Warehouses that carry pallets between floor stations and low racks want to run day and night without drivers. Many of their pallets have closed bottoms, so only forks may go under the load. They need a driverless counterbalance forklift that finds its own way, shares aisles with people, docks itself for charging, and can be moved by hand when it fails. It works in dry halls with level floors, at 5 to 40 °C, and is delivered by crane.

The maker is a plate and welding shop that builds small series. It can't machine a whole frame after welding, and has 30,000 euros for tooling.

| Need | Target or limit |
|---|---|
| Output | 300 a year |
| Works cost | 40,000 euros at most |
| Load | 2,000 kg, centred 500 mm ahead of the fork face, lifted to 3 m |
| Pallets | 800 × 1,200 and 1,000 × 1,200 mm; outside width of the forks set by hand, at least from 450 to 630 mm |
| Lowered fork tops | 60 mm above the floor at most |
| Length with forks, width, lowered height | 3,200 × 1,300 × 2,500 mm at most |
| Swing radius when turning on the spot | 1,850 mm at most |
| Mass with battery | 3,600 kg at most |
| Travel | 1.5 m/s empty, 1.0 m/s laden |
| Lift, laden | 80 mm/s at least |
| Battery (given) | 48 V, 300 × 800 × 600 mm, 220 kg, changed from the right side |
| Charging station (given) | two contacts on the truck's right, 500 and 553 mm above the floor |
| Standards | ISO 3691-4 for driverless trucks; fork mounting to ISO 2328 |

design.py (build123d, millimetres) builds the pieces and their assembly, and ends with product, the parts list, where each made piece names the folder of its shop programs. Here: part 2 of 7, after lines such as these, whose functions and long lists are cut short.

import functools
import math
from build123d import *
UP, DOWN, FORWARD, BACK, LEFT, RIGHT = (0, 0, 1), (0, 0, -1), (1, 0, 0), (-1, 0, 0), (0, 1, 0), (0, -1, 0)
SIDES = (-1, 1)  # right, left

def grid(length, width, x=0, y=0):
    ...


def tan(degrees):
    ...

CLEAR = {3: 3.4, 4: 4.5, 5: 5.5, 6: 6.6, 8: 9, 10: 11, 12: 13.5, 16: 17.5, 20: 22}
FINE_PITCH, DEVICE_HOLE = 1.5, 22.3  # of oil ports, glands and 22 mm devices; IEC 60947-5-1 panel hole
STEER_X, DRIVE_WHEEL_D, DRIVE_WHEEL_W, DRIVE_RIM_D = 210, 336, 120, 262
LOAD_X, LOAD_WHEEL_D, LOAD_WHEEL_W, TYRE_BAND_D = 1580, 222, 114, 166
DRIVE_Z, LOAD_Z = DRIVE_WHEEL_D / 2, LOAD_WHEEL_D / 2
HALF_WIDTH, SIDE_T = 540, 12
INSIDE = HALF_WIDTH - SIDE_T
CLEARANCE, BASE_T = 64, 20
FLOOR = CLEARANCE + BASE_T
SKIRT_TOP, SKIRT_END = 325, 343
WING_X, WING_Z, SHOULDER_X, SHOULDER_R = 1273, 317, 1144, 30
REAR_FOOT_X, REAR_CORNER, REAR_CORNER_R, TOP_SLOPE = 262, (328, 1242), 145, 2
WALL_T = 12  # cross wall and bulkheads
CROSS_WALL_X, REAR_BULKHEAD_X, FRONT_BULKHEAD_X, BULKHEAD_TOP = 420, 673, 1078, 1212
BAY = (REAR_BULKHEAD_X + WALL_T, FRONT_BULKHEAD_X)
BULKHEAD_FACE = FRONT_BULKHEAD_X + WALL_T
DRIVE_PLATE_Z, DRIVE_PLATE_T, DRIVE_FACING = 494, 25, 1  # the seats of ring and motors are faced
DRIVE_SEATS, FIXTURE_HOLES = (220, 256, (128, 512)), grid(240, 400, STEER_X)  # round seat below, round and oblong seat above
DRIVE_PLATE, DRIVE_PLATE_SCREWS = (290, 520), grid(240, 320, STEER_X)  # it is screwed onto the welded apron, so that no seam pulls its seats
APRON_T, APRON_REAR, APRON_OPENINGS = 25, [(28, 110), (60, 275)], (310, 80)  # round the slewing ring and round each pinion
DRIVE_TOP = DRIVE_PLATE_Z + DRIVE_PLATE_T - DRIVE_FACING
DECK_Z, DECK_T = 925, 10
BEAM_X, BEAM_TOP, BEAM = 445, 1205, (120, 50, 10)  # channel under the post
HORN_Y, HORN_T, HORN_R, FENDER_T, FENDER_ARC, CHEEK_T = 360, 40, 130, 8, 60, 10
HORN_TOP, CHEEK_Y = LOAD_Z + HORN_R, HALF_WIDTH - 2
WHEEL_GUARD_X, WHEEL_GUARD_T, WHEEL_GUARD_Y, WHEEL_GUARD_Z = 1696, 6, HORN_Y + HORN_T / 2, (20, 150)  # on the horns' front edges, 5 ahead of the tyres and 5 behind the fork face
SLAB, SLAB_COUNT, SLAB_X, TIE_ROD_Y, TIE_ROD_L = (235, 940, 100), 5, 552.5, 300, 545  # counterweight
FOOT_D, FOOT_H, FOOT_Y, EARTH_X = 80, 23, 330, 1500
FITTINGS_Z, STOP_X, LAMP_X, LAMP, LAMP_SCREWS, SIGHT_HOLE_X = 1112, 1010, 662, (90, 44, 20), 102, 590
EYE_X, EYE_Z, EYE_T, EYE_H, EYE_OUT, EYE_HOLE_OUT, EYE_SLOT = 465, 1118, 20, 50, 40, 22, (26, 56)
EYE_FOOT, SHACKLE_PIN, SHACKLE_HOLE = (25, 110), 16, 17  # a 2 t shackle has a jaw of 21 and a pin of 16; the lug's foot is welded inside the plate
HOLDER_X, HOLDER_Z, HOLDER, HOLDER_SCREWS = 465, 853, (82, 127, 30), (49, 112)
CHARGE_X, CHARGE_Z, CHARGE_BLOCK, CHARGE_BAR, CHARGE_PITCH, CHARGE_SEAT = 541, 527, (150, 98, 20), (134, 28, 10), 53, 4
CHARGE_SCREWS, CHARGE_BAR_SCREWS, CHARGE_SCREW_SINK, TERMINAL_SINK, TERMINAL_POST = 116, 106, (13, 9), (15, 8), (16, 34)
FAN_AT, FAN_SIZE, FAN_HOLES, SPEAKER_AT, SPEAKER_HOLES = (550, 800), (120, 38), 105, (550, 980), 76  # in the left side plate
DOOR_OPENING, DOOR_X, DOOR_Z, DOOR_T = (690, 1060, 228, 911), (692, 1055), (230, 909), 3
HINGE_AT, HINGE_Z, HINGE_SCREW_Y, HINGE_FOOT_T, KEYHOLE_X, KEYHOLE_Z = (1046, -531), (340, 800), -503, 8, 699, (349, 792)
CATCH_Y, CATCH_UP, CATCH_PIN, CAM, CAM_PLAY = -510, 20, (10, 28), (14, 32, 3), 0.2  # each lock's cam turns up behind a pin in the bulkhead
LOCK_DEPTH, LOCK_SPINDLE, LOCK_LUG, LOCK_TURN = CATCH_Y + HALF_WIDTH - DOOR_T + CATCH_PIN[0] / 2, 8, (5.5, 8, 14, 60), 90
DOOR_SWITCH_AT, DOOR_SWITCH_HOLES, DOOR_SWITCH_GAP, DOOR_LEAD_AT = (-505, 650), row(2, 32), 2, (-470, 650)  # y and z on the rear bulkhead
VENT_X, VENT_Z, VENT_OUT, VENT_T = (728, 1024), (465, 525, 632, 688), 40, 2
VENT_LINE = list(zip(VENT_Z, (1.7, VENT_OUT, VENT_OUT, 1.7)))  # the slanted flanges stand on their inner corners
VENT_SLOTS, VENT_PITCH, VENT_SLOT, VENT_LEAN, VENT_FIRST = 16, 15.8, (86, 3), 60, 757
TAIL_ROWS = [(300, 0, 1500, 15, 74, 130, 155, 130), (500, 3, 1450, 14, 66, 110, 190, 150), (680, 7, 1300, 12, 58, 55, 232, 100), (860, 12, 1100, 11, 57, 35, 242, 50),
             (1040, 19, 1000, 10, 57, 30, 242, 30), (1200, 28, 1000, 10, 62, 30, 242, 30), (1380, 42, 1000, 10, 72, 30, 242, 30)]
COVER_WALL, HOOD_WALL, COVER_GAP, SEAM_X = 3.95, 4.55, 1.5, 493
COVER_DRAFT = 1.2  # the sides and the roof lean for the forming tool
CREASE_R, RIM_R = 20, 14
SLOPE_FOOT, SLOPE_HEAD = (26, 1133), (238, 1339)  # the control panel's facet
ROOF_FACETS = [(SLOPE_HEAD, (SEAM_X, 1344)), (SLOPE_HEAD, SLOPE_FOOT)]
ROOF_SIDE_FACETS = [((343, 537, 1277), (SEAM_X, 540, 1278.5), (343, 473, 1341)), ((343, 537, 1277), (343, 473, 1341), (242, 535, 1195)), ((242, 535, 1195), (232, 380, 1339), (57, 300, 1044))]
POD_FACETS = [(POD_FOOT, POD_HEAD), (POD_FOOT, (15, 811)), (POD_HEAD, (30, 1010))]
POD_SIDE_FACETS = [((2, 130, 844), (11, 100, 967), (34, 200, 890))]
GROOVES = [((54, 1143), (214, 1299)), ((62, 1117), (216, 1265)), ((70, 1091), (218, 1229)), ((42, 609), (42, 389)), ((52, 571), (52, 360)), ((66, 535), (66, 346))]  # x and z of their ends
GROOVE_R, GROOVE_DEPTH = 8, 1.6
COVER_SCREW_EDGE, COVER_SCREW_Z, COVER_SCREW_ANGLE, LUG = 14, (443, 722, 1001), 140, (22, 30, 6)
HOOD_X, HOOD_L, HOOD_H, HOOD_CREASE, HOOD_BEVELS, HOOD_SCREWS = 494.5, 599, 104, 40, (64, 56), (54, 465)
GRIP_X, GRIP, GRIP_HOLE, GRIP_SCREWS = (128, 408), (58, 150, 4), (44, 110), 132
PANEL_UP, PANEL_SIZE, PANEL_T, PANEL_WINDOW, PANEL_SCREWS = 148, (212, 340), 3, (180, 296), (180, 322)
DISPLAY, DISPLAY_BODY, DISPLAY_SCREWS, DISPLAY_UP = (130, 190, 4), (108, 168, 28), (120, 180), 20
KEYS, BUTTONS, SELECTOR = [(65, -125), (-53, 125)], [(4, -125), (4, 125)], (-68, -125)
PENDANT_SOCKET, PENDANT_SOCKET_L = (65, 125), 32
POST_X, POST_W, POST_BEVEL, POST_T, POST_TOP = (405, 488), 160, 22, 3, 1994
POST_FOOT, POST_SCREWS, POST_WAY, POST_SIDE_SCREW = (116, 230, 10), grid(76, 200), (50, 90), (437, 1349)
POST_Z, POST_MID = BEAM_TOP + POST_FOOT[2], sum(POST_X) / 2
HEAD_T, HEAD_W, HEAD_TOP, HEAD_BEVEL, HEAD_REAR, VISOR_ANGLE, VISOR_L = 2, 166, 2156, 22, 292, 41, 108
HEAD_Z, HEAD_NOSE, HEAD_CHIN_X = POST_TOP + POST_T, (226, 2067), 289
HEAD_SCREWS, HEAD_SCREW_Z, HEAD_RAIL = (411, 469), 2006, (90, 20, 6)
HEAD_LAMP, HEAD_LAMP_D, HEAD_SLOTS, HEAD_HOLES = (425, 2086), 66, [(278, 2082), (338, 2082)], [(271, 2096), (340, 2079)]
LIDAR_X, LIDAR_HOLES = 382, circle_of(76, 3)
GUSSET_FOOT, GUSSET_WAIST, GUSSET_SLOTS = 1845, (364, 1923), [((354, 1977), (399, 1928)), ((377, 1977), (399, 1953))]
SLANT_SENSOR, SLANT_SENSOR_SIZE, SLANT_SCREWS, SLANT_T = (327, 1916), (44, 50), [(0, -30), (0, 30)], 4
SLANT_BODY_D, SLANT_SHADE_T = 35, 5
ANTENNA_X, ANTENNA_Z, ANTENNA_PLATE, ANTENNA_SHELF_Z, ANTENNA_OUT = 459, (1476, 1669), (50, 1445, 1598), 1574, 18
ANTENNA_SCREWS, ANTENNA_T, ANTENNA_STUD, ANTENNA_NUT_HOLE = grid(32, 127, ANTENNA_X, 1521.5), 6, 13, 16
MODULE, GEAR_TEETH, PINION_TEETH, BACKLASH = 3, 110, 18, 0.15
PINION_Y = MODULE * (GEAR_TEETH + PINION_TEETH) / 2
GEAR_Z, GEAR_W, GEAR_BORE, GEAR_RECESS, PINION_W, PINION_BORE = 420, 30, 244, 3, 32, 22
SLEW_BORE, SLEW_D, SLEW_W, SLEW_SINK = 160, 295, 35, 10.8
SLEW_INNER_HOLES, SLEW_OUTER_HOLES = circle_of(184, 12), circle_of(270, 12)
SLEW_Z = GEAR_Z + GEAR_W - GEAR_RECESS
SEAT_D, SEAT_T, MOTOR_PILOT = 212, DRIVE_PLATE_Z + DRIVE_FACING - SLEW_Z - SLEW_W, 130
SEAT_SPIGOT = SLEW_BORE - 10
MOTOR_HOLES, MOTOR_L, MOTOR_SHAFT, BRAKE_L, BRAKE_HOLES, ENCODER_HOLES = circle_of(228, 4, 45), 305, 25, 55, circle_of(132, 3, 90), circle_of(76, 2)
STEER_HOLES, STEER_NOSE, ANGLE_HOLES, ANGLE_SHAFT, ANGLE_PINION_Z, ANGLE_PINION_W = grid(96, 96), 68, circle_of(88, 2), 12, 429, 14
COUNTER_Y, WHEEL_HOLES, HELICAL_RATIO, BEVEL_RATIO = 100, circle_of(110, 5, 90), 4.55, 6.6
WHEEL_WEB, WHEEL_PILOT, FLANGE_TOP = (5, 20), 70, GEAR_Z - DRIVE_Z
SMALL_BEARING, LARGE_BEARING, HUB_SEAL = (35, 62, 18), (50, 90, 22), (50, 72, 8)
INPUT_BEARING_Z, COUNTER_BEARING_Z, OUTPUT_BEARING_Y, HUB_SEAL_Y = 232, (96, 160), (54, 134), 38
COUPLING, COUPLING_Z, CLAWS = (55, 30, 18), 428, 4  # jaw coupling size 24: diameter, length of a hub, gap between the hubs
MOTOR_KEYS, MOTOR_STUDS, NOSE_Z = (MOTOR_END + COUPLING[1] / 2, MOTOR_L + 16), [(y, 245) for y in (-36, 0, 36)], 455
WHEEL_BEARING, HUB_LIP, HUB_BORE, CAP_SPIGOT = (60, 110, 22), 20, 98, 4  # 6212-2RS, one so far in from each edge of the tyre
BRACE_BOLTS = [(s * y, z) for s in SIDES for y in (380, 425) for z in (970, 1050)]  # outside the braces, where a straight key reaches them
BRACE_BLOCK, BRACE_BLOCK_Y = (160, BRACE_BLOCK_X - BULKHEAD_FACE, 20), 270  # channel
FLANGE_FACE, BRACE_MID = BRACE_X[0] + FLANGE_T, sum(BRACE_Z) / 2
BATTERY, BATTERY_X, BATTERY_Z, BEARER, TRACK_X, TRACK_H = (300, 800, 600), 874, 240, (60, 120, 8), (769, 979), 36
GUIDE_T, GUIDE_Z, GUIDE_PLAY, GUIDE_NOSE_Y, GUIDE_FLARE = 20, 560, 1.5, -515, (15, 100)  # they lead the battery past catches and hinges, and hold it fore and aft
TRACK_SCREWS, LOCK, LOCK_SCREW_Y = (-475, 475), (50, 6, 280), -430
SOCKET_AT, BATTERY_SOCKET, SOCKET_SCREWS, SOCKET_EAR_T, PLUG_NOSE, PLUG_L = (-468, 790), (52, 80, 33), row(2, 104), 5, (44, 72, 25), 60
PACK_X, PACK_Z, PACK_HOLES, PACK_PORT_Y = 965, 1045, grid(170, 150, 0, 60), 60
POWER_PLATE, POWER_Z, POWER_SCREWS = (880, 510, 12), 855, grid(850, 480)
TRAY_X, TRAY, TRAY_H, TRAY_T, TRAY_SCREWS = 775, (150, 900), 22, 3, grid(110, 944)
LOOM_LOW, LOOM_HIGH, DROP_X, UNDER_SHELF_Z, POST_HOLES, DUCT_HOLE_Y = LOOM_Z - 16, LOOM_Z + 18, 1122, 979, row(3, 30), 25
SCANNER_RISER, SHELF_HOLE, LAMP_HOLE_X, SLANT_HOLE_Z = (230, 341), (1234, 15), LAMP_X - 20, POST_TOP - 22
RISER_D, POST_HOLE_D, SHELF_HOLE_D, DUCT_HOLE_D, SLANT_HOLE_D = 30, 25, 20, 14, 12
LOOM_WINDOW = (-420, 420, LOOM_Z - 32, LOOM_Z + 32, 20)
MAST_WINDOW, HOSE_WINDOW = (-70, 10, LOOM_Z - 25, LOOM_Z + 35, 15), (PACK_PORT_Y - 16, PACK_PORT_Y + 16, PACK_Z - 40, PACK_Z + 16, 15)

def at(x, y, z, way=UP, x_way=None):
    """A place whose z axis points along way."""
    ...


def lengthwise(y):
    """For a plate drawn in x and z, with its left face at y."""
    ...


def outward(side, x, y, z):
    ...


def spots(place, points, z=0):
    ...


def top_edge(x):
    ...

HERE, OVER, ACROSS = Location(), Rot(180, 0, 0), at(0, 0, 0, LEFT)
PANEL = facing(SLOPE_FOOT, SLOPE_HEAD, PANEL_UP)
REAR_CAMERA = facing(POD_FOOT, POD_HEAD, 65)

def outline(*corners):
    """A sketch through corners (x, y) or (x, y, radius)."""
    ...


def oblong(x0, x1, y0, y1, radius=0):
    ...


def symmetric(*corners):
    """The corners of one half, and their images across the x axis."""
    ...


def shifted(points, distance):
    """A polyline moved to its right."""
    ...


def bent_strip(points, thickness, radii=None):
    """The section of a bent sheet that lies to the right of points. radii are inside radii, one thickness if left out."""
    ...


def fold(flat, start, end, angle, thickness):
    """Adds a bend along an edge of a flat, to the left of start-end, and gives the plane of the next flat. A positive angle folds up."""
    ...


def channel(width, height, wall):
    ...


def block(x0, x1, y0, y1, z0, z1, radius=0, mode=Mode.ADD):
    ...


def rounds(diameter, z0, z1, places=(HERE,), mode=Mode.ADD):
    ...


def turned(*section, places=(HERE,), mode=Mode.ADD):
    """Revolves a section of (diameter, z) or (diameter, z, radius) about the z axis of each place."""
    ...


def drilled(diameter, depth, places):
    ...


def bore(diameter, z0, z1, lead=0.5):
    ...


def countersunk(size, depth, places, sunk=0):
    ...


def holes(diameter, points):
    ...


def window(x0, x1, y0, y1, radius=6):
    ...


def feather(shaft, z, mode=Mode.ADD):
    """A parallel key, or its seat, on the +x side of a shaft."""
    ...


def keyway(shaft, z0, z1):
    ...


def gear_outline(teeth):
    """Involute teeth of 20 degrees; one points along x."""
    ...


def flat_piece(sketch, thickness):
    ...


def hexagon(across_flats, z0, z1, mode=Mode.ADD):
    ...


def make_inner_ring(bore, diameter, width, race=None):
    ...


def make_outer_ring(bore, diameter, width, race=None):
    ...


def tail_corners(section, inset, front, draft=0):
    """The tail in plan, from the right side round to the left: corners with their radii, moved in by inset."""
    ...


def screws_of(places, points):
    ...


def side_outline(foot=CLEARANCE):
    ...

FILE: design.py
def make_cross_wall():
    return flat_piece(oblong(-INSIDE, INSIDE, FLOOR, DRIVE_PLATE_Z + DRIVE_PLATE_T), WALL_T)


def make_drive_apron():
    """Lies on the webs and ties them to the cross wall and the sides; the drive plate is screwed onto it."""
    with BuildPart() as apron:
        with BuildSketch():
            add(outline(*symmetric(*APRON_REAR, (REAR_FOOT_X + 20, INSIDE), (CROSS_WALL_X, INSIDE))))
            holes(APRON_OPENINGS[0], [(STEER_X, 0)])
            with Locations((STEER_X, 0)):
                SlotCenterToCenter(2 * PINION_Y, APRON_OPENINGS[1], rotation=90, mode=Mode.SUBTRACT)
            holes(16, DRIVE_PLATE_SCREWS)
            holes(RISER_D, [(SCANNER_RISER[0], s * SCANNER_RISER[1]) for s in SIDES])  # scanner cables
        extrude(amount=APRON_T)
    return apron.part


def drive_plate_sketch():
    centre, (length, width) = Pos(STEER_X, 0, 0), DRIVE_PLATE
    with BuildSketch() as sketch:
        add(oblong(STEER_X - length / 2, STEER_X + length / 2, -width / 2, width / 2, 10))
        holes(SEAT_SPIGOT, [(STEER_X, 0)])
        holes(STEER_NOSE, [(STEER_X, s * PINION_Y) for s in SIDES])
        holes(10, screws_of([centre], MOTOR_HOLES))
        holes(6, screws_of([centre * Pos(0, -PINION_Y)], STEER_HOLES) + screws_of([centre * Pos(0, PINION_Y)], ANGLE_HOLES))
        holes(CLEAR[16], DRIVE_PLATE_SCREWS)
        holes(CLEAR[6], FIXTURE_HOLES)
    return sketch.sketch


def make_drive_plate():
    """Its three pilots are finished in one set-up, and so fix the centres of both steering meshes."""
    centre, faced, (below, above, strip) = Pos(STEER_X, 0, 0), DRIVE_PLATE_T - DRIVE_FACING, DRIVE_SEATS
    with BuildPart() as plate:
        extrude(drive_plate_sketch(), DRIVE_PLATE_T, dir=UP)
        rounds(below, 0, DRIVE_FACING, [centre], Mode.SUBTRACT)
        with BuildSketch(Plane(centre).offset(faced)):
            Circle(above / 2)
            RectangleRounded(*strip, 25)
        extrude(amount=DRIVE_FACING, mode=Mode.SUBTRACT)
        countersunk(10, faced, spots(centre, SLEW_INNER_HOLES, faced))
    return plate.part


def make_rear_bulkhead():
    with BuildPart() as wall:
        with BuildSketch():
            add(oblong(-INSIDE, INSIDE, FLOOR, BULKHEAD_TOP))
            window(*LOOM_WINDOW)
            with Locations(SOCKET_AT):
                RectangleRounded(BATTERY_SOCKET[0] + 1, BATTERY_SOCKET[1] + 1, 4, mode=Mode.SUBTRACT)
            holes(6, screws_of([Pos(*SOCKET_AT)], SOCKET_SCREWS))
            window(452, 502, 650, 880, 15)  # air from the battery bay to the fan
            holes(8, [(y, POWER_Z + z) for y, z in POWER_SCREWS])
            holes(12, [(CATCH_Y, z + CATCH_UP) for z in KEYHOLE_Z])
            holes(4, screws_of([Pos(*DOOR_SWITCH_AT)], DOOR_SWITCH_HOLES))
            holes(DUCT_HOLE_D, [DOOR_LEAD_AT])
        extrude(amount=WALL_T)
    return wall.part


def make_front_bulkhead():
    with BuildPart() as wall:
        with BuildSketch():
            add(oblong(-INSIDE, INSIDE, FLOOR, BULKHEAD_TOP))
            window(*MAST_WINDOW)
            window(*HOSE_WINDOW)
            holes(CLEAR[5], [(HINGE_SCREW_Y, z + s * 20) for z in HINGE_Z for s in SIDES])
        extrude(amount=WALL_T)
    return wall.part


def make_deck():
    with BuildPart() as deck:
        with BuildSketch():
            add(oblong(*BAY, -INSIDE, INSIDE))
            holes(8, [(PACK_X + x, y) for x, y in PACK_HOLES])
            holes(5, [(TRAY_X + x, y) for x, y in TRAY_SCREWS])
        extrude(amount=DECK_T)
    return deck.part


def make_post_beam():
    with BuildPart() as beam:
        extrude(channel(*BEAM), INSIDE, both=True)
        back = at(0, 0, 0, RIGHT)
        drilled(10, BEAM[2], spots(back, POST_SCREWS))
        drilled(POST_HOLE_D, BEAM[2], spots(back, POST_HOLES))  # post cables
    return beam.part


def make_brace_block():
    length = INSIDE - BRACE_BLOCK_Y
    with BuildPart() as piece:
        extrude(channel(*BRACE_BLOCK), length, dir=UP)
        drilled(16, BRACE_BLOCK[2], spots(at(0, 0, 0, RIGHT), [(z - BRACE_MID, y - BRACE_BLOCK_Y) for y, z in BRACE_BOLTS if y > 0]))
    return piece.part


def make_battery_bearer():
    width, height, wall = BEARER
    with BuildPart() as bearer:
        with BuildSketch():
            RectangleRounded(width, height, 2 * wall)
            RectangleRounded(width - 2 * wall, height - 2 * wall, wall, mode=Mode.SUBTRACT)
        extrude(amount=INSIDE - 30, both=True)
        drilled(8, wall, [at(0, height / 2, z, LEFT) for z in TRACK_SCREWS])
    return bearer.part


def battery_guide(wall, side):
    """Lies along a bulkhead; side: -1 behind the battery, 1 ahead of it."""
    face, (flare, run), far = BATTERY_X + side * (BATTERY[0] / 2 + GUIDE_PLAY), GUIDE_FLARE, BATTERY[1] / 2
    return flat_piece(outline((wall, far), (wall, GUIDE_NOSE_Y), (face + side * flare, GUIDE_NOSE_Y, 5), (face, GUIDE_NOSE_Y + run, 200), (face, far)), GUIDE_T)


def make_battery_guide():
    return battery_guide(BAY[0], -1)


def make_front_battery_guide():
    return battery_guide(BAY[1], 1)


def make_horn():
    with BuildPart() as horn:
        with BuildSketch():
            with Locations((LOAD_X, LOAD_Z)):
                Circle(HORN_R)
            add(oblong(LOAD_X - HORN_R, WHEEL_GUARD_X, CLEARANCE, HORN_TOP), mode=Mode.INTERSECT)
            add(outline((BULKHEAD_FACE, FLOOR), (WING_X, FLOOR), (WING_X, CLEARANCE), (LOAD_X, CLEARANCE), (LOAD_X, HORN_TOP), (BULKHEAD_FACE, HORN_TOP)))
        extrude(amount=HORN_T)
        drilled(WHEEL_BEARING[0], HORN_T, [Pos(LOAD_X, LOAD_Z, HORN_T)])
    return horn.part


def make_horn_wall():
    return flat_piece(oblong(0, INSIDE - HORN_Y - HORN_T, FLOOR, HORN_TOP), WALL_T)


def make_wheel_guard():
    """Keeps feet from a load wheel; its inner end lies in the shadow that the horn casts on the front scanner's plane."""
    return flat_piece(oblong(0, CHEEK_Y - WHEEL_GUARD_Y, *WHEEL_GUARD_Z, 10), WHEEL_GUARD_T)


def make_fender():
    bend, tip = HORN_R * tan(FENDER_ARC / 2), HORN_R * tan(FENDER_ARC / 2) + 1
    line = [(WING_X, HORN_TOP), (LOAD_X + bend, HORN_TOP), (LOAD_X + bend + tip * math.cos(math.radians(FENDER_ARC)), HORN_TOP - tip * math.sin(math.radians(FENDER_ARC)))]
    return flat_piece(bent_strip(line, FENDER_T, [HORN_R - FENDER_T]), CHEEK_Y - HORN_Y - HORN_T)


def make_wheel_cheek():
    with BuildPart() as cheek:
        with BuildSketch():
            add(oblong(WING_X, LOAD_X - 50, CLEARANCE, HORN_TOP - FENDER_T))
            holes(2 * (HORN_R - FENDER_T), [(LOAD_X, LOAD_Z)])
            window(LOAD_X - HORN_R + FENDER_T, LOAD_X, 0, LOAD_Z, 0)
        extrude(amount=CHEEK_T)
    return cheek.part


def make_lifting_lug():
    """It stands through a slot; x = 0 is the side plate's outside."""
    deep, high = EYE_FOOT
    with BuildPart() as lug:
        with BuildSketch():
            add(outline(*symmetric((-SIDE_T - deep, high / 2, 8), (-SIDE_T, high / 2), (-SIDE_T, EYE_H / 2), (EYE_OUT, EYE_H / 2, 20))))
            holes(SHACKLE_HOLE, [(EYE_HOLE_OUT, 0)])
        extrude(amount=EYE_T)
    return lug.part


def make_cover_lug():
    """Butt welded to a side plate's edge, which its x axis points to."""
    length, width, thickness = LUG
    front = COVER_SCREW_EDGE - 0.15
    with BuildPart() as lug:
        with BuildSketch():
            add(outline((front, -width / 2), (front, width / 2), (front - length, width / 2, 8), (front - length, -width / 2, 8)))
            holes(5, [(0, 0)])
        extrude(amount=thickness)
    return lug.part


def make_counterweight_slab():
    with BuildPart() as slab:
        with BuildSketch():
            RectangleRounded(*SLAB[:2], 20)
            holes(CLEAR[20], [(0, s * TIE_ROD_Y) for s in SIDES])
        extrude(amount=SLAB[2])
    return slab.part


def make_stabiliser_foot():
    with BuildPart() as foot:
        turned((0, 0), (FOOT_D - 44, 0), (FOOT_D, 7), (FOOT_D, FOOT_H - 1), (FOOT_D - 2, FOOT_H), (0, FOOT_H))
        drilled(12, FOOT_H, [Pos(0, 0, FOOT_H)])
    return foot.part


# ---------------------------------------------------------------- covers: vacuum formed ABS


def faceted(facets, side_facets, centre, size, inset):
    """A block trimmed by flat facets, with rounded creases. facets run square across the truck; side_facets come in pairs."""
    planes = [[(x, 0, z), (x, 100, z), (u, 0, w)] for (x, z), (u, w) in facets] + [[(x, s * y, z) for x, y, z in facet] for facet in side_facets for s in SIDES]
    with BuildPart() as solid:
        with Locations(centre):
            Box(*size)
        for a, b, c in [map(Vector, plane) for plane in planes]:
            normal = (b - a).cross(c - a).normalized()
            normal *= math.copysign(1, normal.dot(a - Vector(centre)))
            split(bisect_by=Plane(a - normal * CREASE_R, z_dir=normal), keep=Keep.BOTTOM)
        offset(amount=CREASE_R - inset, kind=Kind.ARC)
    return solid.part


@functools.cache
def tail_body(inset):
    """The rear cover as a solid, moved in by inset; it runs on past the cover's edges."""
    with BuildPart() as tail:
        loft([Pos(0, 0, section[0]) * outline(*tail_corners(section, inset, SEAM_X + 30, COVER_DRAFT)).face() for section in TAIL_ROWS])
        add(faceted(ROOF_FACETS, ROOF_SIDE_FACETS, (300, 0, 800), (800, 1200, 1300), inset), mode=Mode.INTERSECT)
        walls = [f for f in tail.faces() if min(v.Z for v in f.vertices()) < SKIRT_TOP and min(v.X for v in f.vertices()) < SEAM_X]
        fillet([e for f in walls for e in f.edges() if min(v.Z for v in e.vertices()) > 1000], RIM_R - inset)
        add(faceted(POD_FACETS, POD_SIDE_FACETS, (70, 0, 900), (140, 560, 400), inset))
    return tail.part


@functools.cache
def groove_lines():
    """The ends of the grooves' centre lines."""
    left = [[min(tail_body(0).find_intersection_points(Axis((x, 600, z), RIGHT)), key=lambda hit: -hit[0].Y) for x, z in ends] for ends in GROOVES]
    centres = [[point + normal * (GROOVE_R - GROOVE_DEPTH) for point, normal in ends] for ends in left]
    return [[Vector(p.X, s * p.Y, p.Z) for p in ends] for s in SIDES for ends in centres]


def cover_screws():
    """On the rear cover's sides; each x axis points to the side plate's edge."""
    rise = Vector(REAR_CORNER[0] - REAR_FOOT_X, REAR_CORNER[1] - SKIRT_TOP).normalized()
    inward = rise.cross(Vector(UP))
    edge = [(Vector(REAR_FOOT_X, SKIRT_TOP) + rise * ((z - SKIRT_TOP) / rise.Y), inward) for z in COVER_SCREW_Z]
    arc = side_outline().edges().filter_by(GeomType.CIRCLE).sort_by(SortBy.RADIUS)[-1]
    radial = Vector(1, 0).rotate(Axis.Z, COVER_SCREW_ANGLE)
    edge.append((arc.arc_center + radial * REAR_CORNER_R, -radial))
    places = []
    for s in SIDES:
        normal = Vector(-tan(COVER_DRAFT), s, 0).normalized()
        for point, way in edge:
            x, z, _ = point - way * COVER_SCREW_EDGE
            toward = Vector(way.X, s * way.X * tan(COVER_DRAFT), way.Y)
            places.append(Location(Plane((x, s * (HALF_WIDTH + (x - SEAM_X) * tan(COVER_DRAFT)), z), x_dir=toward, z_dir=normal)))
    return places


def panel_window():
    """The window under the control panel, as seen from behind: y and z."""
    low, high = [(PANEL * Pos(s * PANEL_WINDOW[0] / 2, 0)).position.Z for s in SIDES]
    return oblong(-PANEL_WINDOW[1] / 2, PANEL_WINDOW[1] / 2, low, high, 8)


def post_slot():
    return oblong(POST_X[0] - 3, SEAM_X + 30, -POST_W / 2 - 3, POST_W / 2 + 3, 8)


def side_trim():
    """What the cover's sides give way to: the side plates, with a gap."""
    rear = shifted([(REAR_FOOT_X, SKIRT_TOP), REAR_CORNER, (SHOULDER_X, top_edge(SHOULDER_X))], -COVER_GAP)
    below = tuple(Vector(*rear[0]) + (Vector(*rear[0]) - Vector(*rear[1])) * 0.05)[:2]
    return outline(below, (*rear[1], REAR_CORNER_R + COVER_GAP), rear[2], (SHOULDER_X, below[1]))


def make_rear_cover():
    with BuildPart() as cover:
        add(tail_body(0))
        add(tail_body(COVER_WALL), mode=Mode.SUBTRACT)
        block(-20, SEAM_X, -600, 600, SKIRT_TOP + COVER_GAP, 1400, mode=Mode.INTERSECT)
        for s in SIDES:
            extrude(lengthwise(s * HALF_WIDTH) * side_trim(), 60, both=True, mode=Mode.SUBTRACT)
        extrude(Plane.YZ * panel_window(), SLOPE_HEAD[0] + 20, dir=FORWARD, mode=Mode.SUBTRACT)
        extrude(Pos(0, 0, 1300) * post_slot(), 100, dir=UP, mode=Mode.SUBTRACT)
        add([capsule(a, b, GROOVE_R) for a, b in groove_lines()], mode=Mode.SUBTRACT)
        screws = [(CLEAR[6], cover_screws()), (CLEAR[5], spots(PANEL, grid(*PANEL_SCREWS))), (22.5, [REAR_CAMERA])]
        add([place * Pos(0, 0, -8) * Solid.make_cylinder(d / 2, 10) for d, places in screws for place in places], mode=Mode.SUBTRACT)
    return cover.part


def capsule(start, end, radius):
    with BuildPart() as solid:
        with BuildSketch(Plane((start + end) / 2, x_dir=end - start, z_dir=(end - start).cross(Vector(FORWARD)))):
            SlotCenterToCenter((end - start).length, 2 * radius)
            split(bisect_by=Plane.XZ)
        revolve(axis=Axis(start, end - start))
    return solid.part


def hood_body(inset):
    """The hood as a solid, moved in by inset; z = 0 is its rim, and it runs on past its edges."""
    lean = HOOD_CREASE * tan(COVER_DRAFT)
    crease, nose = HALF_WIDTH - lean, (HOOD_L - lean, HOOD_CREASE)
    facets = [((0, HOOD_H), (HOOD_L, HOOD_H)), ((HOOD_L, 0), nose), (nose, (HOOD_L - HOOD_BEVELS[1], HOOD_H)), ((-20, 0), (-15, HOOD_H))]
    sides = [((0, HALF_WIDTH, 0), (100, HALF_WIDTH, 0), (0, crease, HOOD_CREASE)), ((0, crease, HOOD_CREASE), (100, crease, HOOD_CREASE), (0, crease - HOOD_BEVELS[0], HOOD_H))]
    with BuildPart() as solid:
        add(faceted(facets, sides, (HOOD_L / 2, 0, 50), (800, 1200, 200), inset))
        split(bisect_by=Plane.XY.offset(-12), keep=Keep.TOP)
    return solid.part


def hood_screws():
    z = COVER_SCREW_EDGE - COVER_GAP
    return [at(x, s * (HALF_WIDTH - z * tan(COVER_DRAFT)), z, (0, s, tan(COVER_DRAFT)), (0, s * tan(COVER_DRAFT), -1)) for s in SIDES for x in HOOD_SCREWS]


def make_hood():
    with BuildPart() as hood:
        add(hood_body(0))
        add(hood_body(HOOD_WALL), mode=Mode.SUBTRACT)
        block(0, HOOD_L + 10, -600, 600, 0, HOOD_H + 10, mode=Mode.INTERSECT)
        with BuildSketch(Plane.XY.offset(HOOD_H)):
            with Locations(*[(x, 0) for x in GRIP_X]):
                RectangleRounded(*GRIP_HOLE, 8)
        extrude(amount=-10, mode=Mode.SUBTRACT)
        drilled(CLEAR[4], 10, [Pos(x, s * GRIP_SCREWS / 2, HOOD_H) for x in GRIP_X for s in SIDES])
        rounds(CLEAR[6], -8, 1, hood_screws(), Mode.SUBTRACT)
    return hood.part


def make_hood_grip():
    length, width = GRIP_HOLE[0] / 2 - 1, GRIP_HOLE[1] / 2 - 1
    with BuildPart() as grip:
        block(-GRIP[0] / 2, GRIP[0] / 2, -GRIP[1] / 2, GRIP[1] / 2, 0, GRIP[2], 6)
        block(-length, length, -width, width, -22, 0, 8)
        block(3 - length, length - 3, 3 - width, width - 3, -19, GRIP[2], 5, Mode.SUBTRACT)
        countersunk(4, GRIP[2], [Pos(0, s * GRIP_SCREWS / 2, GRIP[2]) for s in SIDES])
    return grip.part


def make_control_panel():
    with BuildPart() as panel:
        with BuildSketch():
            RectangleRounded(*PANEL_SIZE, 10)
            with Locations((DISPLAY_UP, 0)):
                RectangleRounded(DISPLAY_BODY[0] + 1, DISPLAY_BODY[1] + 1, 2, mode=Mode.SUBTRACT)
            holes(DEVICE_HOLE, [*KEYS, *BUTTONS, SELECTOR, PENDANT_SOCKET])
            holes(CLEAR[5], grid(*PANEL_SCREWS))
            holes(3, grid(*DISPLAY_SCREWS, DISPLAY_UP))
        extrude(amount=PANEL_T)
    return panel.part

def make_display():
    (length, width, high), (inner_length, inner_width, deep) = DISPLAY, DISPLAY_BODY
    with BuildPart() as display:
        block(-length / 2, length / 2, -width / 2, width / 2, 0, high, 5)
        block(-inner_length / 2, inner_length / 2, -inner_width / 2, inner_width / 2, -deep, 0, 3)
        block(-45, 45, -77, 77, high - 0.6, high, mode=Mode.SUBTRACT)
        rounds(14, -deep - 8, -deep)
        drilled(CLEAR[3], high, spots(HERE, grid(*DISPLAY_SCREWS), high))
    return display.part


def device_barrel(length):
    rounds(22, -length, 0)


def make_key_switch():
    with BuildPart() as switch:
        device_barrel(18)
        turned((0, 0), (29.5, 0), (29.5, 8), (25, 11), (18, 11), (18, 15), (0, 15))
        extrude(Plane.XZ * outline((-4, 15), (4, 15), (4, 22), (-4, 22)), 1, both=True)
        extrude(Plane.XZ * oblong(-10, 10, 20, 39, 8), 1.5, both=True)
    return switch.part


def make_push_button():
    with BuildPart() as button:
        device_barrel(18)
        turned((0, 0), (29.5, 0), (29.5, 6), (27, 8), (23, 8), (23, 7), (0, 7))
    return button.part


def make_mode_selector():
    with BuildPart() as selector:
        device_barrel(18)
        turned((0, 0), (29.5, 0), (29.5, 9), (25, 12), (0, 12))
        block(-17, 17, -3.5, 3.5, 12, 23, 3)
    return selector.part


def make_pendant_socket():
    """Its cap bridges the stop circuit while no pendant is plugged in."""
    with BuildPart() as inlet:
        device_barrel(PENDANT_SOCKET_L)
        turned((0, 0), (29.5, 0), (29.5, 3), (22, 3), (22, 5), (26, 5), (26, 14, 2), (0, 14))
    return inlet.part


def make_contact_block():
    """Ring nut and contacts of a 22 mm device; z = 0 bears on the panel's back."""
    with BuildPart() as contacts:
        rounds(28, 0, 8)
        block(-15, 15, -17, 17, 8, 44, 2)
        rounds(22, 0, 20, mode=Mode.SUBTRACT)
        rounds(6, 44, 46, spots(HERE, grid(18, 22)))
    return contacts.part


def make_rear_camera():
    with BuildPart() as camera:
        turned((0, 0), (40, 0), (40, 17, 16.5), (0, 17))
        device_barrel(30)
    return camera.part


# ---------------------------------------------------------------- battery door and side fittings


def make_battery_door():
    with BuildPart() as door:
        with BuildSketch():
            add(oblong(*DOOR_X, *DOOR_Z, 5))
            window(VENT_X[0] + 20, VENT_X[1] - 20, VENT_Z[0] + 40, VENT_Z[3] - 40, 10)
            holes(5, [(KEYHOLE_X, z) for z in KEYHOLE_Z])
        extrude(amount=DOOR_T)
    return door.part


def make_door_vent():
    """Drawn in x and z like the door, standing on its face."""
    middle, (length, width) = (VENT_Z[1] + VENT_Z[2]) / 2, VENT_SLOT
    with BuildPart() as vent:
        extrude(Plane.YZ.offset(VENT_X[0]) * bent_strip(VENT_LINE, VENT_T, [8, 8]), VENT_X[1] - VENT_X[0], dir=FORWARD)
        with BuildSketch(Plane.XY.offset(VENT_OUT)):
            with Locations(*[(VENT_FIRST + k * VENT_PITCH, middle) for k in range(VENT_SLOTS)]):
                SlotOverall(length, width, rotation=VENT_LEAN)
            for s, x in ((1, VENT_FIRST - VENT_PITCH), (-1, VENT_FIRST + VENT_SLOTS * VENT_PITCH)):
                with Locations((x + s * 10 / tan(VENT_LEAN), middle + s * 10)):
                    SlotOverall(length / 2.4, width, rotation=VENT_LEAN)
        extrude(amount=-VENT_T, mode=Mode.SUBTRACT)
    return vent.part


def make_vent_cheek():
    foot, *knees, head = shifted(VENT_LINE, VENT_T)
    return flat_piece(outline((foot[0] + 0.1, 0), *[(*knee, 8) for knee in knees], (head[0] - 0.1, 0)), VENT_T)


def hinge_screws():
    return [at(FRONT_BULKHEAD_X - HINGE_AT[0], HINGE_SCREW_Y - HINGE_AT[1], s * 20, FORWARD) for s in SIDES]


def make_hinge_bracket():
    """The fixed half of a concealed hinge, about its pin. The door's back meets the arm when it stands open."""
    wall = FRONT_BULKHEAD_X - HINGE_AT[0]
    with BuildPart() as bracket:
        extrude(Pos(0, 0, -30) * outline((-4, 0), (4, 0), (5.5, 12), (5.5, 14), (wall, 14), (wall, 38), (wall - HINGE_FOOT_T, 38), (wall - HINGE_FOOT_T, 18), (-4, 18)), 60, dir=UP)
        rounds(11, -30, 30)
        block(-7, 7, -7, 7, -15.1, 15.1, mode=Mode.SUBTRACT)
        rounds(6, -30, 30)
        drilled(5, HINGE_FOOT_T, hinge_screws())
    return bracket.part


def make_hinge_leaf():
    back = -HALF_WIDTH + DOOR_T - HINGE_AT[1]
    with BuildPart() as leaf:
        rounds(11, -15, 15)
        block(-40, 0, back, back + 4, -15, 15)
        rounds(6.1, -15, 15, mode=Mode.SUBTRACT)
    return leaf.part


def lock_sector(play, turn, mode):
    """The lug on a lock's spindle, or the room in which it turns."""
    radius, low, high, angle = LOCK_LUG
    revolve(Rot(0, 0, -angle / 2) * Plane.XZ.location * oblong(0, radius + play, low - play, high + play), Axis.Z, angle + turn, mode=mode)


def make_door_lock():
    """z = 0 lies on the door's back, and x points up. The case's top meets the catch when the door is shut."""
    half = CAM[0] / 2
    with BuildPart() as lock:
        block(-16, CATCH_UP + 16, -half, 30, 0, 3, 2)
        block(-10, CATCH_UP + 10, -half, 13, 3, LOCK_DEPTH - CATCH_PIN[0], 2)
        rounds(CAM[0] - 1, 3, LOCK_DEPTH)
        rounds(LOCK_SPINDLE + 0.1, 0, LOCK_DEPTH, mode=Mode.SUBTRACT)
        lock_sector(0.1, LOCK_TURN, Mode.SUBTRACT)
    return lock.part


def make_door_lock_cam():
    """A 4 mm hexagon key turns it through the door."""
    (width, reach, thickness), back = CAM, LOCK_DEPTH + CAM_PLAY
    with BuildPart() as cam:
        rounds(LOCK_SPINDLE, 0.5, back)
        lock_sector(0, 0, Mode.ADD)
        block(-width / 2, reach, -width / 2, width / 2, back, back + thickness, width / 2 - 1)
        hexagon(4, 0, 6, Mode.SUBTRACT)
    return cam.part


def make_door_catch():
    """Screwed through the bulkhead from behind; the cone at its tip leads the cam on."""
    diameter, length = CATCH_PIN
    with BuildPart() as catch:
        hexagon(18, 0, 7)
        turned((0, 0), (12, 0), (12, -WALL_T), (diameter, -WALL_T), (diameter, 6 - WALL_T - length), (diameter - 4, -WALL_T - length), (0, -WALL_T - length))
    return catch.part


def make_door_switch():
    """z = 0 lies on the bulkhead; the face that senses the door's steel points to -x."""
    with BuildPart() as switch:
        block(-7, 7, -22, 22, 0, 3, 2)
        block(-16, 7, -11, 11, 0, 25)
        block(DOOR_T + DOOR_SWITCH_GAP - HALF_WIDTH - DOOR_SWITCH_AT[0], -16, -9, 9, 9, 25)
        drilled(CLEAR[4], 3, spots(HERE, DOOR_SWITCH_HOLES, 3))
    return switch.part


def make_charging_block():
    length, height, thickness = CHARGE_BLOCK
    bars = [(0, s * CHARGE_PITCH / 2) for s in SIDES]
    with BuildPart() as insulator:
        with BuildSketch():
            RectangleRounded(length, height, 22)
        extrude(amount=thickness)
        with BuildSketch(Plane.XY.offset(thickness)):
            with Locations(*bars):
                SlotOverall(CHARGE_BAR[0] + 0.4, CHARGE_BAR[1] + 0.4)
        extrude(amount=-CHARGE_SEAT, mode=Mode.SUBTRACT)
        drilled(TERMINAL_POST[0] + 1, thickness, spots(HERE, bars, thickness))
        drilled(5, thickness - CHARGE_SEAT, [Pos(s * CHARGE_BAR_SCREWS / 2, y, thickness - CHARGE_SEAT) for _, y in bars for s in SIDES])
        drilled(CLEAR[6], thickness, [Pos(s * CHARGE_SCREWS / 2, 0, thickness) for s in SIDES])
        drilled(*CHARGE_SCREW_SINK, [Pos(s * CHARGE_SCREWS / 2, 0, thickness) for s in SIDES])
    return insulator.part


def make_charging_bar():
    length, width, thickness = CHARGE_BAR
    with BuildPart() as bar:
        with BuildSketch():
            SlotOverall(length, width)
        extrude(amount=thickness)
        countersunk(5, thickness, [Pos(s * CHARGE_BAR_SCREWS / 2, 0, thickness) for s in SIDES])
        drilled(CLEAR[8], thickness, [Pos(0, 0, thickness)])
        drilled(*TERMINAL_SINK, [Pos(0, 0, thickness)])
    return bar.part


def make_terminal_post():
    """Screwed to a charging bar's back, so that no plastic lies in the contact's clamp."""
    diameter, length = TERMINAL_POST
    with BuildPart() as post:
        turned((8, 0), (diameter - 1, 0), (diameter, 0.5), (diameter, length - 0.5), (diameter - 1, length), (8, length))
    return post.part


def make_pendant_holder():
    width, height, deep = HOLDER
    sheet, half = 2, width / 2 - 4
    with BuildPart() as holder:
        with BuildSketch():
            add(outline((-half, 4), (half, 4), (half, height, 6), (-half, height, 6)))
            holes(CLEAR[5], [(0, z) for z in HOLDER_SCREWS])
        extrude(amount=sheet)
        for start, end in (((-half, 12), (-half, 65)), ((half, 65), (half, 12)), ((-12, 4), (-half + 2, 4)), ((half - 2, 4), (12, 4))):
            flange, length = fold(Plane.XY, start, end, 90, sheet), math.dist(start, end)
            extrude(flange * outline((0, 0), (length, 0), (length, deep - 4, 4), (0, deep - 4, 4)), sheet)
    return holder.part


def make_stop_collar():
    with BuildPart() as collar:
        turned((0, 0), (60, 0), (60, 2), (32, 3), (30, 16), (0, 16))
        device_barrel(18)
    return collar.part


def make_stop_mushroom():
    with BuildPart() as mushroom:
        turned((0, 16), (24, 16), (24, 22), (40, 24), (40, 36, 6), (22, 36), (22, 35), (0, 35))
    return mushroom.part


def make_side_lamp_base():
    with BuildPart() as base:
        with BuildSketch():
            SlotOverall(*LAMP[:2])
            SlotOverall(LAMP_SCREWS + 12, 14)
            holes(CLEAR[4], [(s * LAMP_SCREWS / 2, 0) for s in SIDES])
        extrude(amount=3)
    return base.part


def make_side_lamp_lens():
    with BuildPart() as lens:
        with BuildSketch(Plane.XY.offset(3)):
            SlotOverall(*LAMP[:2])
        extrude(amount=LAMP[2] - 3)
        fillet(lens.edges().group_by(Axis.Z)[-1], 10)
    return lens.part


def make_shackle_bow():
    """The pin lies along z, and the bow rises along y."""
    jaw, centre, radius = EYE_T / 2 + 0.5, 36, 26.5
    leg = jaw + 6.5
    neck = centre - math.sqrt(radius**2 - leg**2)
    with BuildPart() as bow:
        with Locations(at(0, centre, 0, FORWARD)):
            Torus(radius, 6.2)
        for s in SIDES:
            rounds(30, s * jaw, s * (jaw + 13))
            rounds(11, 0, neck + 2, [at(0, 0, s * leg, LEFT)])
        block(-10, 10, 0, centre, -jaw, jaw, mode=Mode.SUBTRACT)
        rounds(SHACKLE_PIN, -30, 0, mode=Mode.SUBTRACT)
        rounds(SHACKLE_PIN + 0.4, 0, 30, mode=Mode.SUBTRACT)
    return bow.part


def make_shackle_pin():
    half = EYE_T / 2 + 13.5
    with BuildPart() as pin:
        rounds(SHACKLE_PIN, -half, half)
        rounds(22, half, half + 3)
        with BuildSketch(Plane.YZ):
            add(outline((-7, half + 3), (7, half + 3), (7, half + 14, 6), (-7, half + 14, 6)))
            holes(5, [(0, half + 8)])
        extrude(amount=3, both=True)
    return pin.part


def make_fan():
    size, deep = FAN_SIZE
    with BuildPart() as fan:
        block(-size / 2, size / 2, -size / 2, size / 2, 0, deep, 6)
        rounds(size - 5, 0, deep, mode=Mode.SUBTRACT)
        rounds(54, 0, deep)
        with Locations(*[Rot(0, 0, 72 * k) * Pos(40, 0, deep / 2) * Rot(40, 0, 0) for k in range(5)]):
            Box(30, 34, 1.5)
        with Locations(Pos(0, 0, 2), Pos(0, 0, 2) * Rot(0, 0, 90)):
            Box(size - 2, 5, 4)
        drilled(CLEAR[4], deep, spots(HERE, grid(FAN_HOLES, FAN_HOLES), deep))
    return fan.part


def make_speaker():
    with BuildPart() as speaker:
        block(-45, 45, -45, 45, 0, 4, 7)
        turned((0, 4), (80, 4), (50, 26), (50, 42), (0, 42))
        turned((0, 0), (72, 0), (24, 18), (0, 14), mode=Mode.SUBTRACT)
        drilled(CLEAR[4], 4, spots(HERE, grid(SPEAKER_HOLES, SPEAKER_HOLES), 4))
    return speaker.part


# ---------------------------------------------------------------- sensor post


def make_post_foot():
    with BuildPart() as foot:
        with BuildSketch():
            RectangleRounded(*POST_FOOT[:2], 10)
            RectangleRounded(*POST_WAY, 12, mode=Mode.SUBTRACT)
            holes(CLEAR[10], POST_SCREWS)
        extrude(amount=POST_FOOT[2])
    return foot.part


def make_post():
    rear, front, half = POST_X[0], POST_X[1] - POST_T, POST_W / 2
    line = [(front, -half), (rear + POST_BEVEL, -half), (rear, POST_BEVEL - half), (rear, half - POST_BEVEL), (rear + POST_BEVEL, half), (front, half)]
    with BuildPart() as post:
        extrude(Pos(0, 0, POST_Z) * bent_strip(line, POST_T), POST_TOP - POST_Z, dir=UP)
        drilled(3, POST_T, [outward(s, x, half, z) for s in SIDES for x, z in ANTENNA_SCREWS])
        drilled(4, POST_T, on_both(POST_SIDE_SCREW[0], half, POST_SIDE_SCREW[1]))
        drilled(ANTENNA_NUT_HOLE, POST_T, on_both(ANTENNA_X, half, ANTENNA_Z[0]))
        drilled(SLANT_HOLE_D, POST_T, [at(rear, 0, SLANT_HOLE_Z, BACK)])
    return post.part


def make_post_front():
    return flat_piece(oblong(-POST_W / 2, POST_W / 2, POST_Z, POST_TOP), POST_T)


def make_head_floor():
    with BuildPart() as floor:
        with BuildSketch():
            add(oblong(HEAD_CHIN_X, POST_X[1], -HEAD_W / 2, HEAD_W / 2, 3))
            with Locations((POST_MID, 0)):
                RectangleRounded(*POST_WAY, 12, mode=Mode.SUBTRACT)
        extrude(amount=POST_T)
    return floor.part


def make_head_rail():
    length, height, thickness = HEAD_RAIL
    middle = sum(HEAD_SCREWS) / 2
    with BuildPart() as rail:
        with BuildSketch():
            add(oblong(middle - length / 2 + 4, middle + length / 2 - 4, HEAD_Z, HEAD_Z + height))
            holes(4, [(x, HEAD_SCREW_Z) for x in HEAD_SCREWS])
        extrude(amount=thickness)
    return rail.part


def make_post_gusset():
    front = POST_X[0] + POST_BEVEL - POST_T
    with BuildPart() as gusset:
        with BuildSketch():
            with BuildLine():
                rim = Polyline((HEAD_REAR, POST_TOP - 8), (HEAD_REAR, POST_TOP), (front, POST_TOP), (front, GUSSET_FOOT), (POST_X[0] + 2, GUSSET_FOOT))
                ThreePointArc(rim @ 1, GUSSET_WAIST, rim @ 0)
            make_face()
            for start, end in GUSSET_SLOTS:
                SlotCenterPoint((Vector(start) + Vector(end)) / 2, end, 8, mode=Mode.SUBTRACT)
            holes(9, [(GUSSET_SLOTS[0][1][0], GUSSET_SLOTS[0][0][1])])
        extrude(amount=POST_T)
    return gusset.part


def make_head_shell():
    """Roof, bevels, sides and visor, folded from one sheet. The left half is drawn; z = 0 is the roof's underside."""
    setback = 2 * HEAD_T * tan(22.5)
    half, bevel = HEAD_W / 2 - HEAD_BEVEL - setback, HEAD_BEVEL * math.sqrt(2) - 2 * setback
    rear, front, relief = HEAD_REAR + 2 * HEAD_T * tan(VISOR_ANGLE / 2), POST_X[1] - POST_T, 3
    start, top, visor_l = rear + 8, HEAD_TOP - HEAD_BEVEL - setback, VISOR_L - 2
    on_side = lambda x, z: (x - start, top - z)
    with BuildPart() as shell:
        extrude(oblong(rear, front, 0, half), HEAD_T)
        band = fold(Plane.XY, (rear + relief, half), (front, half), -45, HEAD_T)
        extrude(band * outline((0, 0), (front - rear - relief, 0), (front - rear - relief, bevel), (start - rear - relief, bevel)), HEAD_T)
        side = fold(band, (start - rear - relief, bevel), (front - rear - relief, bevel), -45, HEAD_T)
        with BuildSketch(side):
            add(outline((0, 0), on_side(front, top), on_side(front, HEAD_Z), on_side(HEAD_CHIN_X, HEAD_Z), on_side(*HEAD_NOSE)))
            for x, z in HEAD_SLOTS:
                add(outline(*[on_side(x + u, z - v) for u, v in ((0, 0), (21, 0), (45, 24), (24, 24))]), mode=Mode.SUBTRACT)
            holes(DEVICE_HOLE, [on_side(*HEAD_LAMP)])
            holes(6, [on_side(*hole) for hole in HEAD_HOLES])
            holes(CLEAR[4], [on_side(x, HEAD_SCREW_Z) for x in HEAD_SCREWS])
        extrude(amount=HEAD_T)
        visor = fold(Plane.XY, (rear, 0), (rear, half - relief), -VISOR_ANGLE, HEAD_T)
        extrude(visor * oblong(0, half, 0, visor_l), HEAD_T)
        band = fold(visor, (half, visor_l), (half, relief), -45, HEAD_T)
        extrude(band * outline((0, 0), (visor_l - relief, 0), (visor_l - 9, bevel), (0, bevel)), HEAD_T)
        mirror(about=Plane.XZ)
        drilled(62, HEAD_T, [Pos(LIDAR_X, 0, HEAD_T)])
        drilled(CLEAR[4], HEAD_T, spots(Pos(LIDAR_X, 0), LIDAR_HOLES, HEAD_T))
    return shell.part


def make_head_front():
    half = HEAD_W / 2
    return flat_piece(outline(*[(y, z) for z, y in symmetric((HEAD_Z, half), (HEAD_TOP - HEAD_BEVEL, half), (HEAD_TOP + 6, half - HEAD_BEVEL - 6))]), POST_T)


def make_head_chin():
    half = HEAD_W / 2 - HEAD_T
    return flat_piece(oblong(2, math.dist((HEAD_CHIN_X, HEAD_Z), HEAD_NOSE) - 3, -half, half), HEAD_T)


def make_slant_plate():
    half = POST_W / 2 - POST_T
    with BuildPart() as plate:
        with BuildSketch():
            add(oblong(-24, 24, -half, half))
            holes(16, [(0, 0)])
            holes(4, SLANT_SCREWS)
        extrude(amount=SLANT_T)
    return plate.part


def make_slant_sensor():
    """A shade stands along its upper side."""
    (width, length), body = SLANT_SENSOR_SIZE, SLANT_BODY_D
    with BuildPart() as sensor:
        block(-10, 10, -36, 36, 0, 4, 5)
        block(-width / 2, 0, -body / 2, body / 2, 0, 4)
        block(-width / 2, SLANT_SHADE_T - width / 2, -body / 2, body / 2, 0, length)
        turned((0, 0), (body, 0), (body, length - 2), (body - 4, length), (26, length), (26, length - 1), (0, length - 1), places=[Pos((width - body) / 2, 0)])
        drilled(CLEAR[4], 4, spots(HERE, SLANT_SCREWS, 4))
    return sensor.part


def make_lidar_body():
    with BuildPart() as body:
        turned((0, -60), (60, -60), (60, 0), (88, 0), (88, 4), (76, 6), (42, 6), (42, 22), (0, 22))
        drilled(4, 4.5, spots(OVER, LIDAR_HOLES))
    return body.part


def make_lidar_window():
    with BuildPart() as hood:
        turned((64, 6), (70, 6), (63, 56), (57, 56))
    return hood.part


def make_lidar_cap():
    with BuildPart() as cap:
        turned((0, 56), (76, 56), (76, 60), (50, 64), (0, 64))
    return cap.part


def make_head_lamp():
    with BuildPart() as lamp:
        turned((0, 0), (HEAD_LAMP_D, 0), (HEAD_LAMP_D, 14, 7), (0, 14))
        device_barrel(16)
    return lamp.part


def make_antenna_plate():
    width, foot, top = ANTENNA_PLATE
    with BuildPart() as plate:
        with BuildSketch():
            add(oblong(ANTENNA_X - width / 2, ANTENNA_X + width / 2, foot, top, 4))
            holes(CLEAR[3], ANTENNA_SCREWS)
            holes(CLEAR[6], [(ANTENNA_X, ANTENNA_Z[0])])
        extrude(amount=ANTENNA_T)
    return plate.part


def make_antenna_shelf():
    half = ANTENNA_PLATE[0] / 2
    with BuildPart() as shelf:
        with BuildSketch():
            add(outline((-half, 0), (half, 0), (half, 26, 5), (-half, 26, 5)))
            with Locations((0, ANTENNA_OUT + 6)):
                SlotCenterToCenter(20, 11, rotation=90, mode=Mode.SUBTRACT)
        extrude(amount=POST_T)
    return shelf.part


def make_antenna():
    """Its stud points to -z and takes a nut, so that the whip, which rises along y, needn't turn."""
    length = ANTENNA_Z[1] - ANTENNA_Z[0]
    with BuildPart() as antenna:
        rounds(6, -ANTENNA_STUD, 0)
        rounds(12, 0, ANTENNA_OUT - 4)
        turned((0, -7), (13, -7), (13, 18), (10, 22), (10, 110), (5, length), (0, length), places=[at(0, 0, ANTENNA_OUT - 4, LEFT)])
    return antenna.part


# ---------------------------------------------------------------- drive unit


def gear_room(small, large):
    """The plan of the gearbox's head, round the input pinion and the countershaft."""
    lean = math.asin((large - small) / COUNTER_Y)
    with BuildSketch() as plan:
        Circle(small)
        with Locations((0, COUNTER_Y)):
            Circle(large)
        side = [(r * math.cos(lean), y - r * math.sin(lean)) for r, y in ((small, 0), (large, COUNTER_Y))]
        add(outline(*side, *[(-x, y) for x, y in side[::-1]]))
    return plan.sketch


def make_gearbox_case():
    """The gearbox's origin is the wheel's centre."""
    counter = [Pos(0, COUNTER_Y)]
    with BuildPart() as case:
        turned((0, FLANGE_TOP - 20), (SLEW_D, FLANGE_TOP - 20), (SLEW_D, FLANGE_TOP), (GEAR_BORE - 0.1, FLANGE_TOP), (GEAR_BORE - 0.1, FLANGE_TOP + 5), (0, FLANGE_TOP + 5))
        extrude(Pos(0, 0, 178) * gear_room(60, 92), FLANGE_TOP - 198, dir=UP)
        block(-48, 48, 64, 140, 0, 178, 20)
        turned((0, HUB_SEAL_Y), (120, HUB_SEAL_Y), (120, 68), (190, 68, 8), (190, 144, 8), (110, 144), (110, 162, 5), (0, 162), places=[ACROSS])
        extrude(Pos(0, 0, 186) * gear_room(40, 84), 38, dir=UP, mode=Mode.SUBTRACT)
        rounds(50, 180, FLANGE_TOP + 5, mode=Mode.SUBTRACT)
        rounds(50, 70, 190, counter, Mode.SUBTRACT)
        rounds(170, 76, 134, [ACROSS], Mode.SUBTRACT)
        rounds(60, HUB_SEAL_Y, 76, [ACROSS], Mode.SUBTRACT)
        for (_, diameter, width), seats in ((SMALL_BEARING, small_bearing_seats()), (LARGE_BEARING, large_bearing_seats()), (HUB_SEAL, [ACROSS * Pos(0, 0, HUB_SEAL_Y)])):
            rounds(diameter, 0, width, seats, Mode.SUBTRACT)
        drilled(10, 20, spots(HERE, SLEW_OUTER_HOLES, FLANGE_TOP))
    return case.part


def small_bearing_seats():
    return [Pos(0, 0, INPUT_BEARING_Z), *[Pos(0, COUNTER_Y, z) for z in COUNTER_BEARING_Z]]


def large_bearing_seats():
    return [ACROSS * Pos(0, 0, y) for y in OUTPUT_BEARING_Y]


def make_input_pinion():
    journal, shaft, shoulder = SMALL_BEARING[0] - 0.04, MOTOR_SHAFT - 0.02, COUPLING_Z - DRIVE_Z
    end = shoulder + COUPLING[1]
    with BuildPart() as pinion:
        turned((0, 190), (36, 190), (36, INPUT_BEARING_Z - 0.1), (journal, INPUT_BEARING_Z - 0.1), (journal, FLANGE_TOP - 1.9), (40, FLANGE_TOP - 1.9), (40, shoulder), (shaft, shoulder), (shaft, end - 1), (shaft - 2, end), (0, end))
        feather(MOTOR_SHAFT, shoulder + COUPLING[1] / 2, Mode.SUBTRACT)
    return pinion.part


def claws(count, z0, z1, mode):
    """Sectors of the coupling; those of a hub that is turned over fall between those of the other."""
    outside = COUPLING[0]
    for k in range(count):
        revolve(Rot(0, 0, 7.5 + 360 * k / count) * Plane.XZ.location * oblong(outside / 4 + 1, outside / 2, z0, z1), Axis.Z, 30, mode=mode)


def coupling_screw():
    return at(COUPLING[0] / 2, 0, COUPLING[1] / 2, FORWARD)


def make_coupling_hub():
    outside, length, gap = COUPLING
    with BuildPart() as hub:
        rounds(outside, 0, length)
        claws(CLAWS, length, length + gap - 2, Mode.ADD)
        bore(MOTOR_SHAFT, 0, length)
        keyway(MOTOR_SHAFT, 0, length)
        drilled(5, outside / 2 - MOTOR_SHAFT / 2, [coupling_screw()])
    return hub.part


def make_coupling_spider():
    outside, _, gap = COUPLING
    with BuildPart() as spider:
        turned((22, 0), (outside - 1, 0), (outside - 1, gap), (22, gap))
        claws(2 * CLAWS, 0, gap, Mode.SUBTRACT)
    return spider.part


def make_countershaft():
    journal, low, high = SMALL_BEARING[0] - 0.04, COUNTER_BEARING_Z[0] + SMALL_BEARING[2] + 0.1, COUNTER_BEARING_Z[1] - 0.1
    with BuildPart() as shaft:
        turned((0, 56), (17, 56), (25, 82), (25, 84), (journal, 84), (journal, low), (42, low), (42, high), (journal, high), (journal, 190), (163, 190), (163, 220), (0, 220))
    return shaft.part


def make_output_shaft():
    (near, face), journal, front = WHEEL_WEB, LARGE_BEARING[0] - 0.04, OUTPUT_BEARING_Y[0] + LARGE_BEARING[2] + 0.1
    with BuildPart() as shaft:
        turned((0, near + 3), (WHEEL_PILOT - 0.05, near + 3), (WHEEL_PILOT - 0.05, face), (140, face), (140, 35), (journal, 35), (journal, front), (58, front), (58, 118), (112, 118), (112, 109),
               (164, 113), (164, 130), (58, 130), (58, OUTPUT_BEARING_Y[1] - 0.1), (journal, OUTPUT_BEARING_Y[1] - 0.1), (journal, 155), (0, 155), places=[ACROSS])
        rounds(12, face, 35, spots(ACROSS, WHEEL_HOLES), Mode.SUBTRACT)
    return shaft.part


def make_drive_wheel_centre():
    half, (near, face), inside = DRIVE_WHEEL_W / 2, WHEEL_WEB, DRIVE_RIM_D - 22
    with BuildPart() as centre:
        turned((WHEEL_PILOT, near), (inside, near, 8), (inside, -half), (DRIVE_RIM_D, -half), (DRIVE_RIM_D, half), (inside, half), (inside, face, 8), (WHEEL_PILOT, face))
        rounds(CLEAR[12], near, face, spots(HERE, WHEEL_HOLES), Mode.SUBTRACT)
    return centre.part


def make_tread(bore, diameter, width):
    with BuildPart() as tread:
        turned((bore, 0), (diameter, 0, 4), (diameter, width, 4), (bore, width))
    return tread.part


def make_steering_gear():
    with BuildPart() as gear:
        extrude(gear_outline(GEAR_TEETH), GEAR_W, dir=UP)
        floor = GEAR_W - GEAR_RECESS
        turned((0, 0), (GEAR_BORE + 2, 0), (GEAR_BORE, 1), (GEAR_BORE, floor), (SLEW_D + 0.05, floor), (SLEW_D + 0.05, GEAR_W - 0.5), (SLEW_D + 1.05, GEAR_W), (0, GEAR_W), mode=Mode.SUBTRACT)
        drilled(CLEAR[10], floor, spots(HERE, SLEW_OUTER_HOLES, floor))
    return gear.part


def make_steering_pinion():
    with BuildPart() as pinion:
        extrude(gear_outline(PINION_TEETH), PINION_W, dir=UP)
        bore(PINION_BORE, 0, PINION_W)
        keyway(PINION_BORE, 0, PINION_W)
    return pinion.part


def make_encoder_pinion():
    with BuildPart() as pinion:
        extrude(gear_outline(PINION_TEETH), ANGLE_PINION_W, dir=UP)
        bore(ANGLE_SHAFT, 0, ANGLE_PINION_W)
        keyway(ANGLE_SHAFT, 0, ANGLE_PINION_W)
    return pinion.part


def make_slewing_inner_ring():
    with BuildPart() as ring:
        add(make_inner_ring(SLEW_BORE, SLEW_D, SLEW_W, SEAT_D + 6))
        drilled(10, SLEW_W, spots(HERE, SLEW_INNER_HOLES, SLEW_W))
    return ring.part


def make_slewing_outer_ring():
    with BuildPart() as ring:
        add(make_outer_ring(SLEW_BORE, SLEW_D, SLEW_W, SEAT_D + 6))
        drilled(CLEAR[10], SLEW_W, spots(HERE, SLEW_OUTER_HOLES, SLEW_W))
        drilled(17.5, SLEW_SINK, spots(HERE, SLEW_OUTER_HOLES, SLEW_W))
    return ring.part


def make_slewing_seat():
    """Centres the slewing ring and the motor on each other."""
    below, above, top = SLEW_BORE - 0.05, SEAT_SPIGOT - 0.05, DRIVE_TOP - SLEW_Z - SLEW_W - 0.5
    with BuildPart() as seat:
        turned((0, -5), (below - 2, -5), (below, -4), (below, 0), (SEAT_D, 0), (SEAT_D, SEAT_T), (above, SEAT_T), (above, top - 1), (above - 2, top), (0, top))
        bore(MOTOR_PILOT, -5, top, 1)
        drilled(CLEAR[10], SEAT_T, spots(HERE, SLEW_INNER_HOLES, SEAT_T))
    return seat.part


def make_motor_stator():
    """z = 0 is the flange's face."""
    with BuildPart() as stator:
        turned((0, -5), (MOTOR_PILOT - 0.06, -5), (MOTOR_PILOT - 0.06, 0), (250, 0), (250, 14), (200, 14), (200, 50), (190, 50), (190, 260), (200, 260), (200, MOTOR_L, 8), (0, MOTOR_L))
        block(80, 112, -58, 58, 222, 268, 6)
        rounds(8, 112, 132, [at(0, y, z, FORWARD) for y, z in MOTOR_STUDS])
        rounds(MOTOR_SHAFT + 5.06, -5, MOTOR_L, mode=Mode.SUBTRACT)
        rounds(111, 49.9, 250.1, mode=Mode.SUBTRACT)
        drilled(CLEAR[10], 14, spots(HERE, MOTOR_HOLES, 14))
        drilled(6, 18, spots(HERE, BRAKE_HOLES, MOTOR_L))
    return stator.part
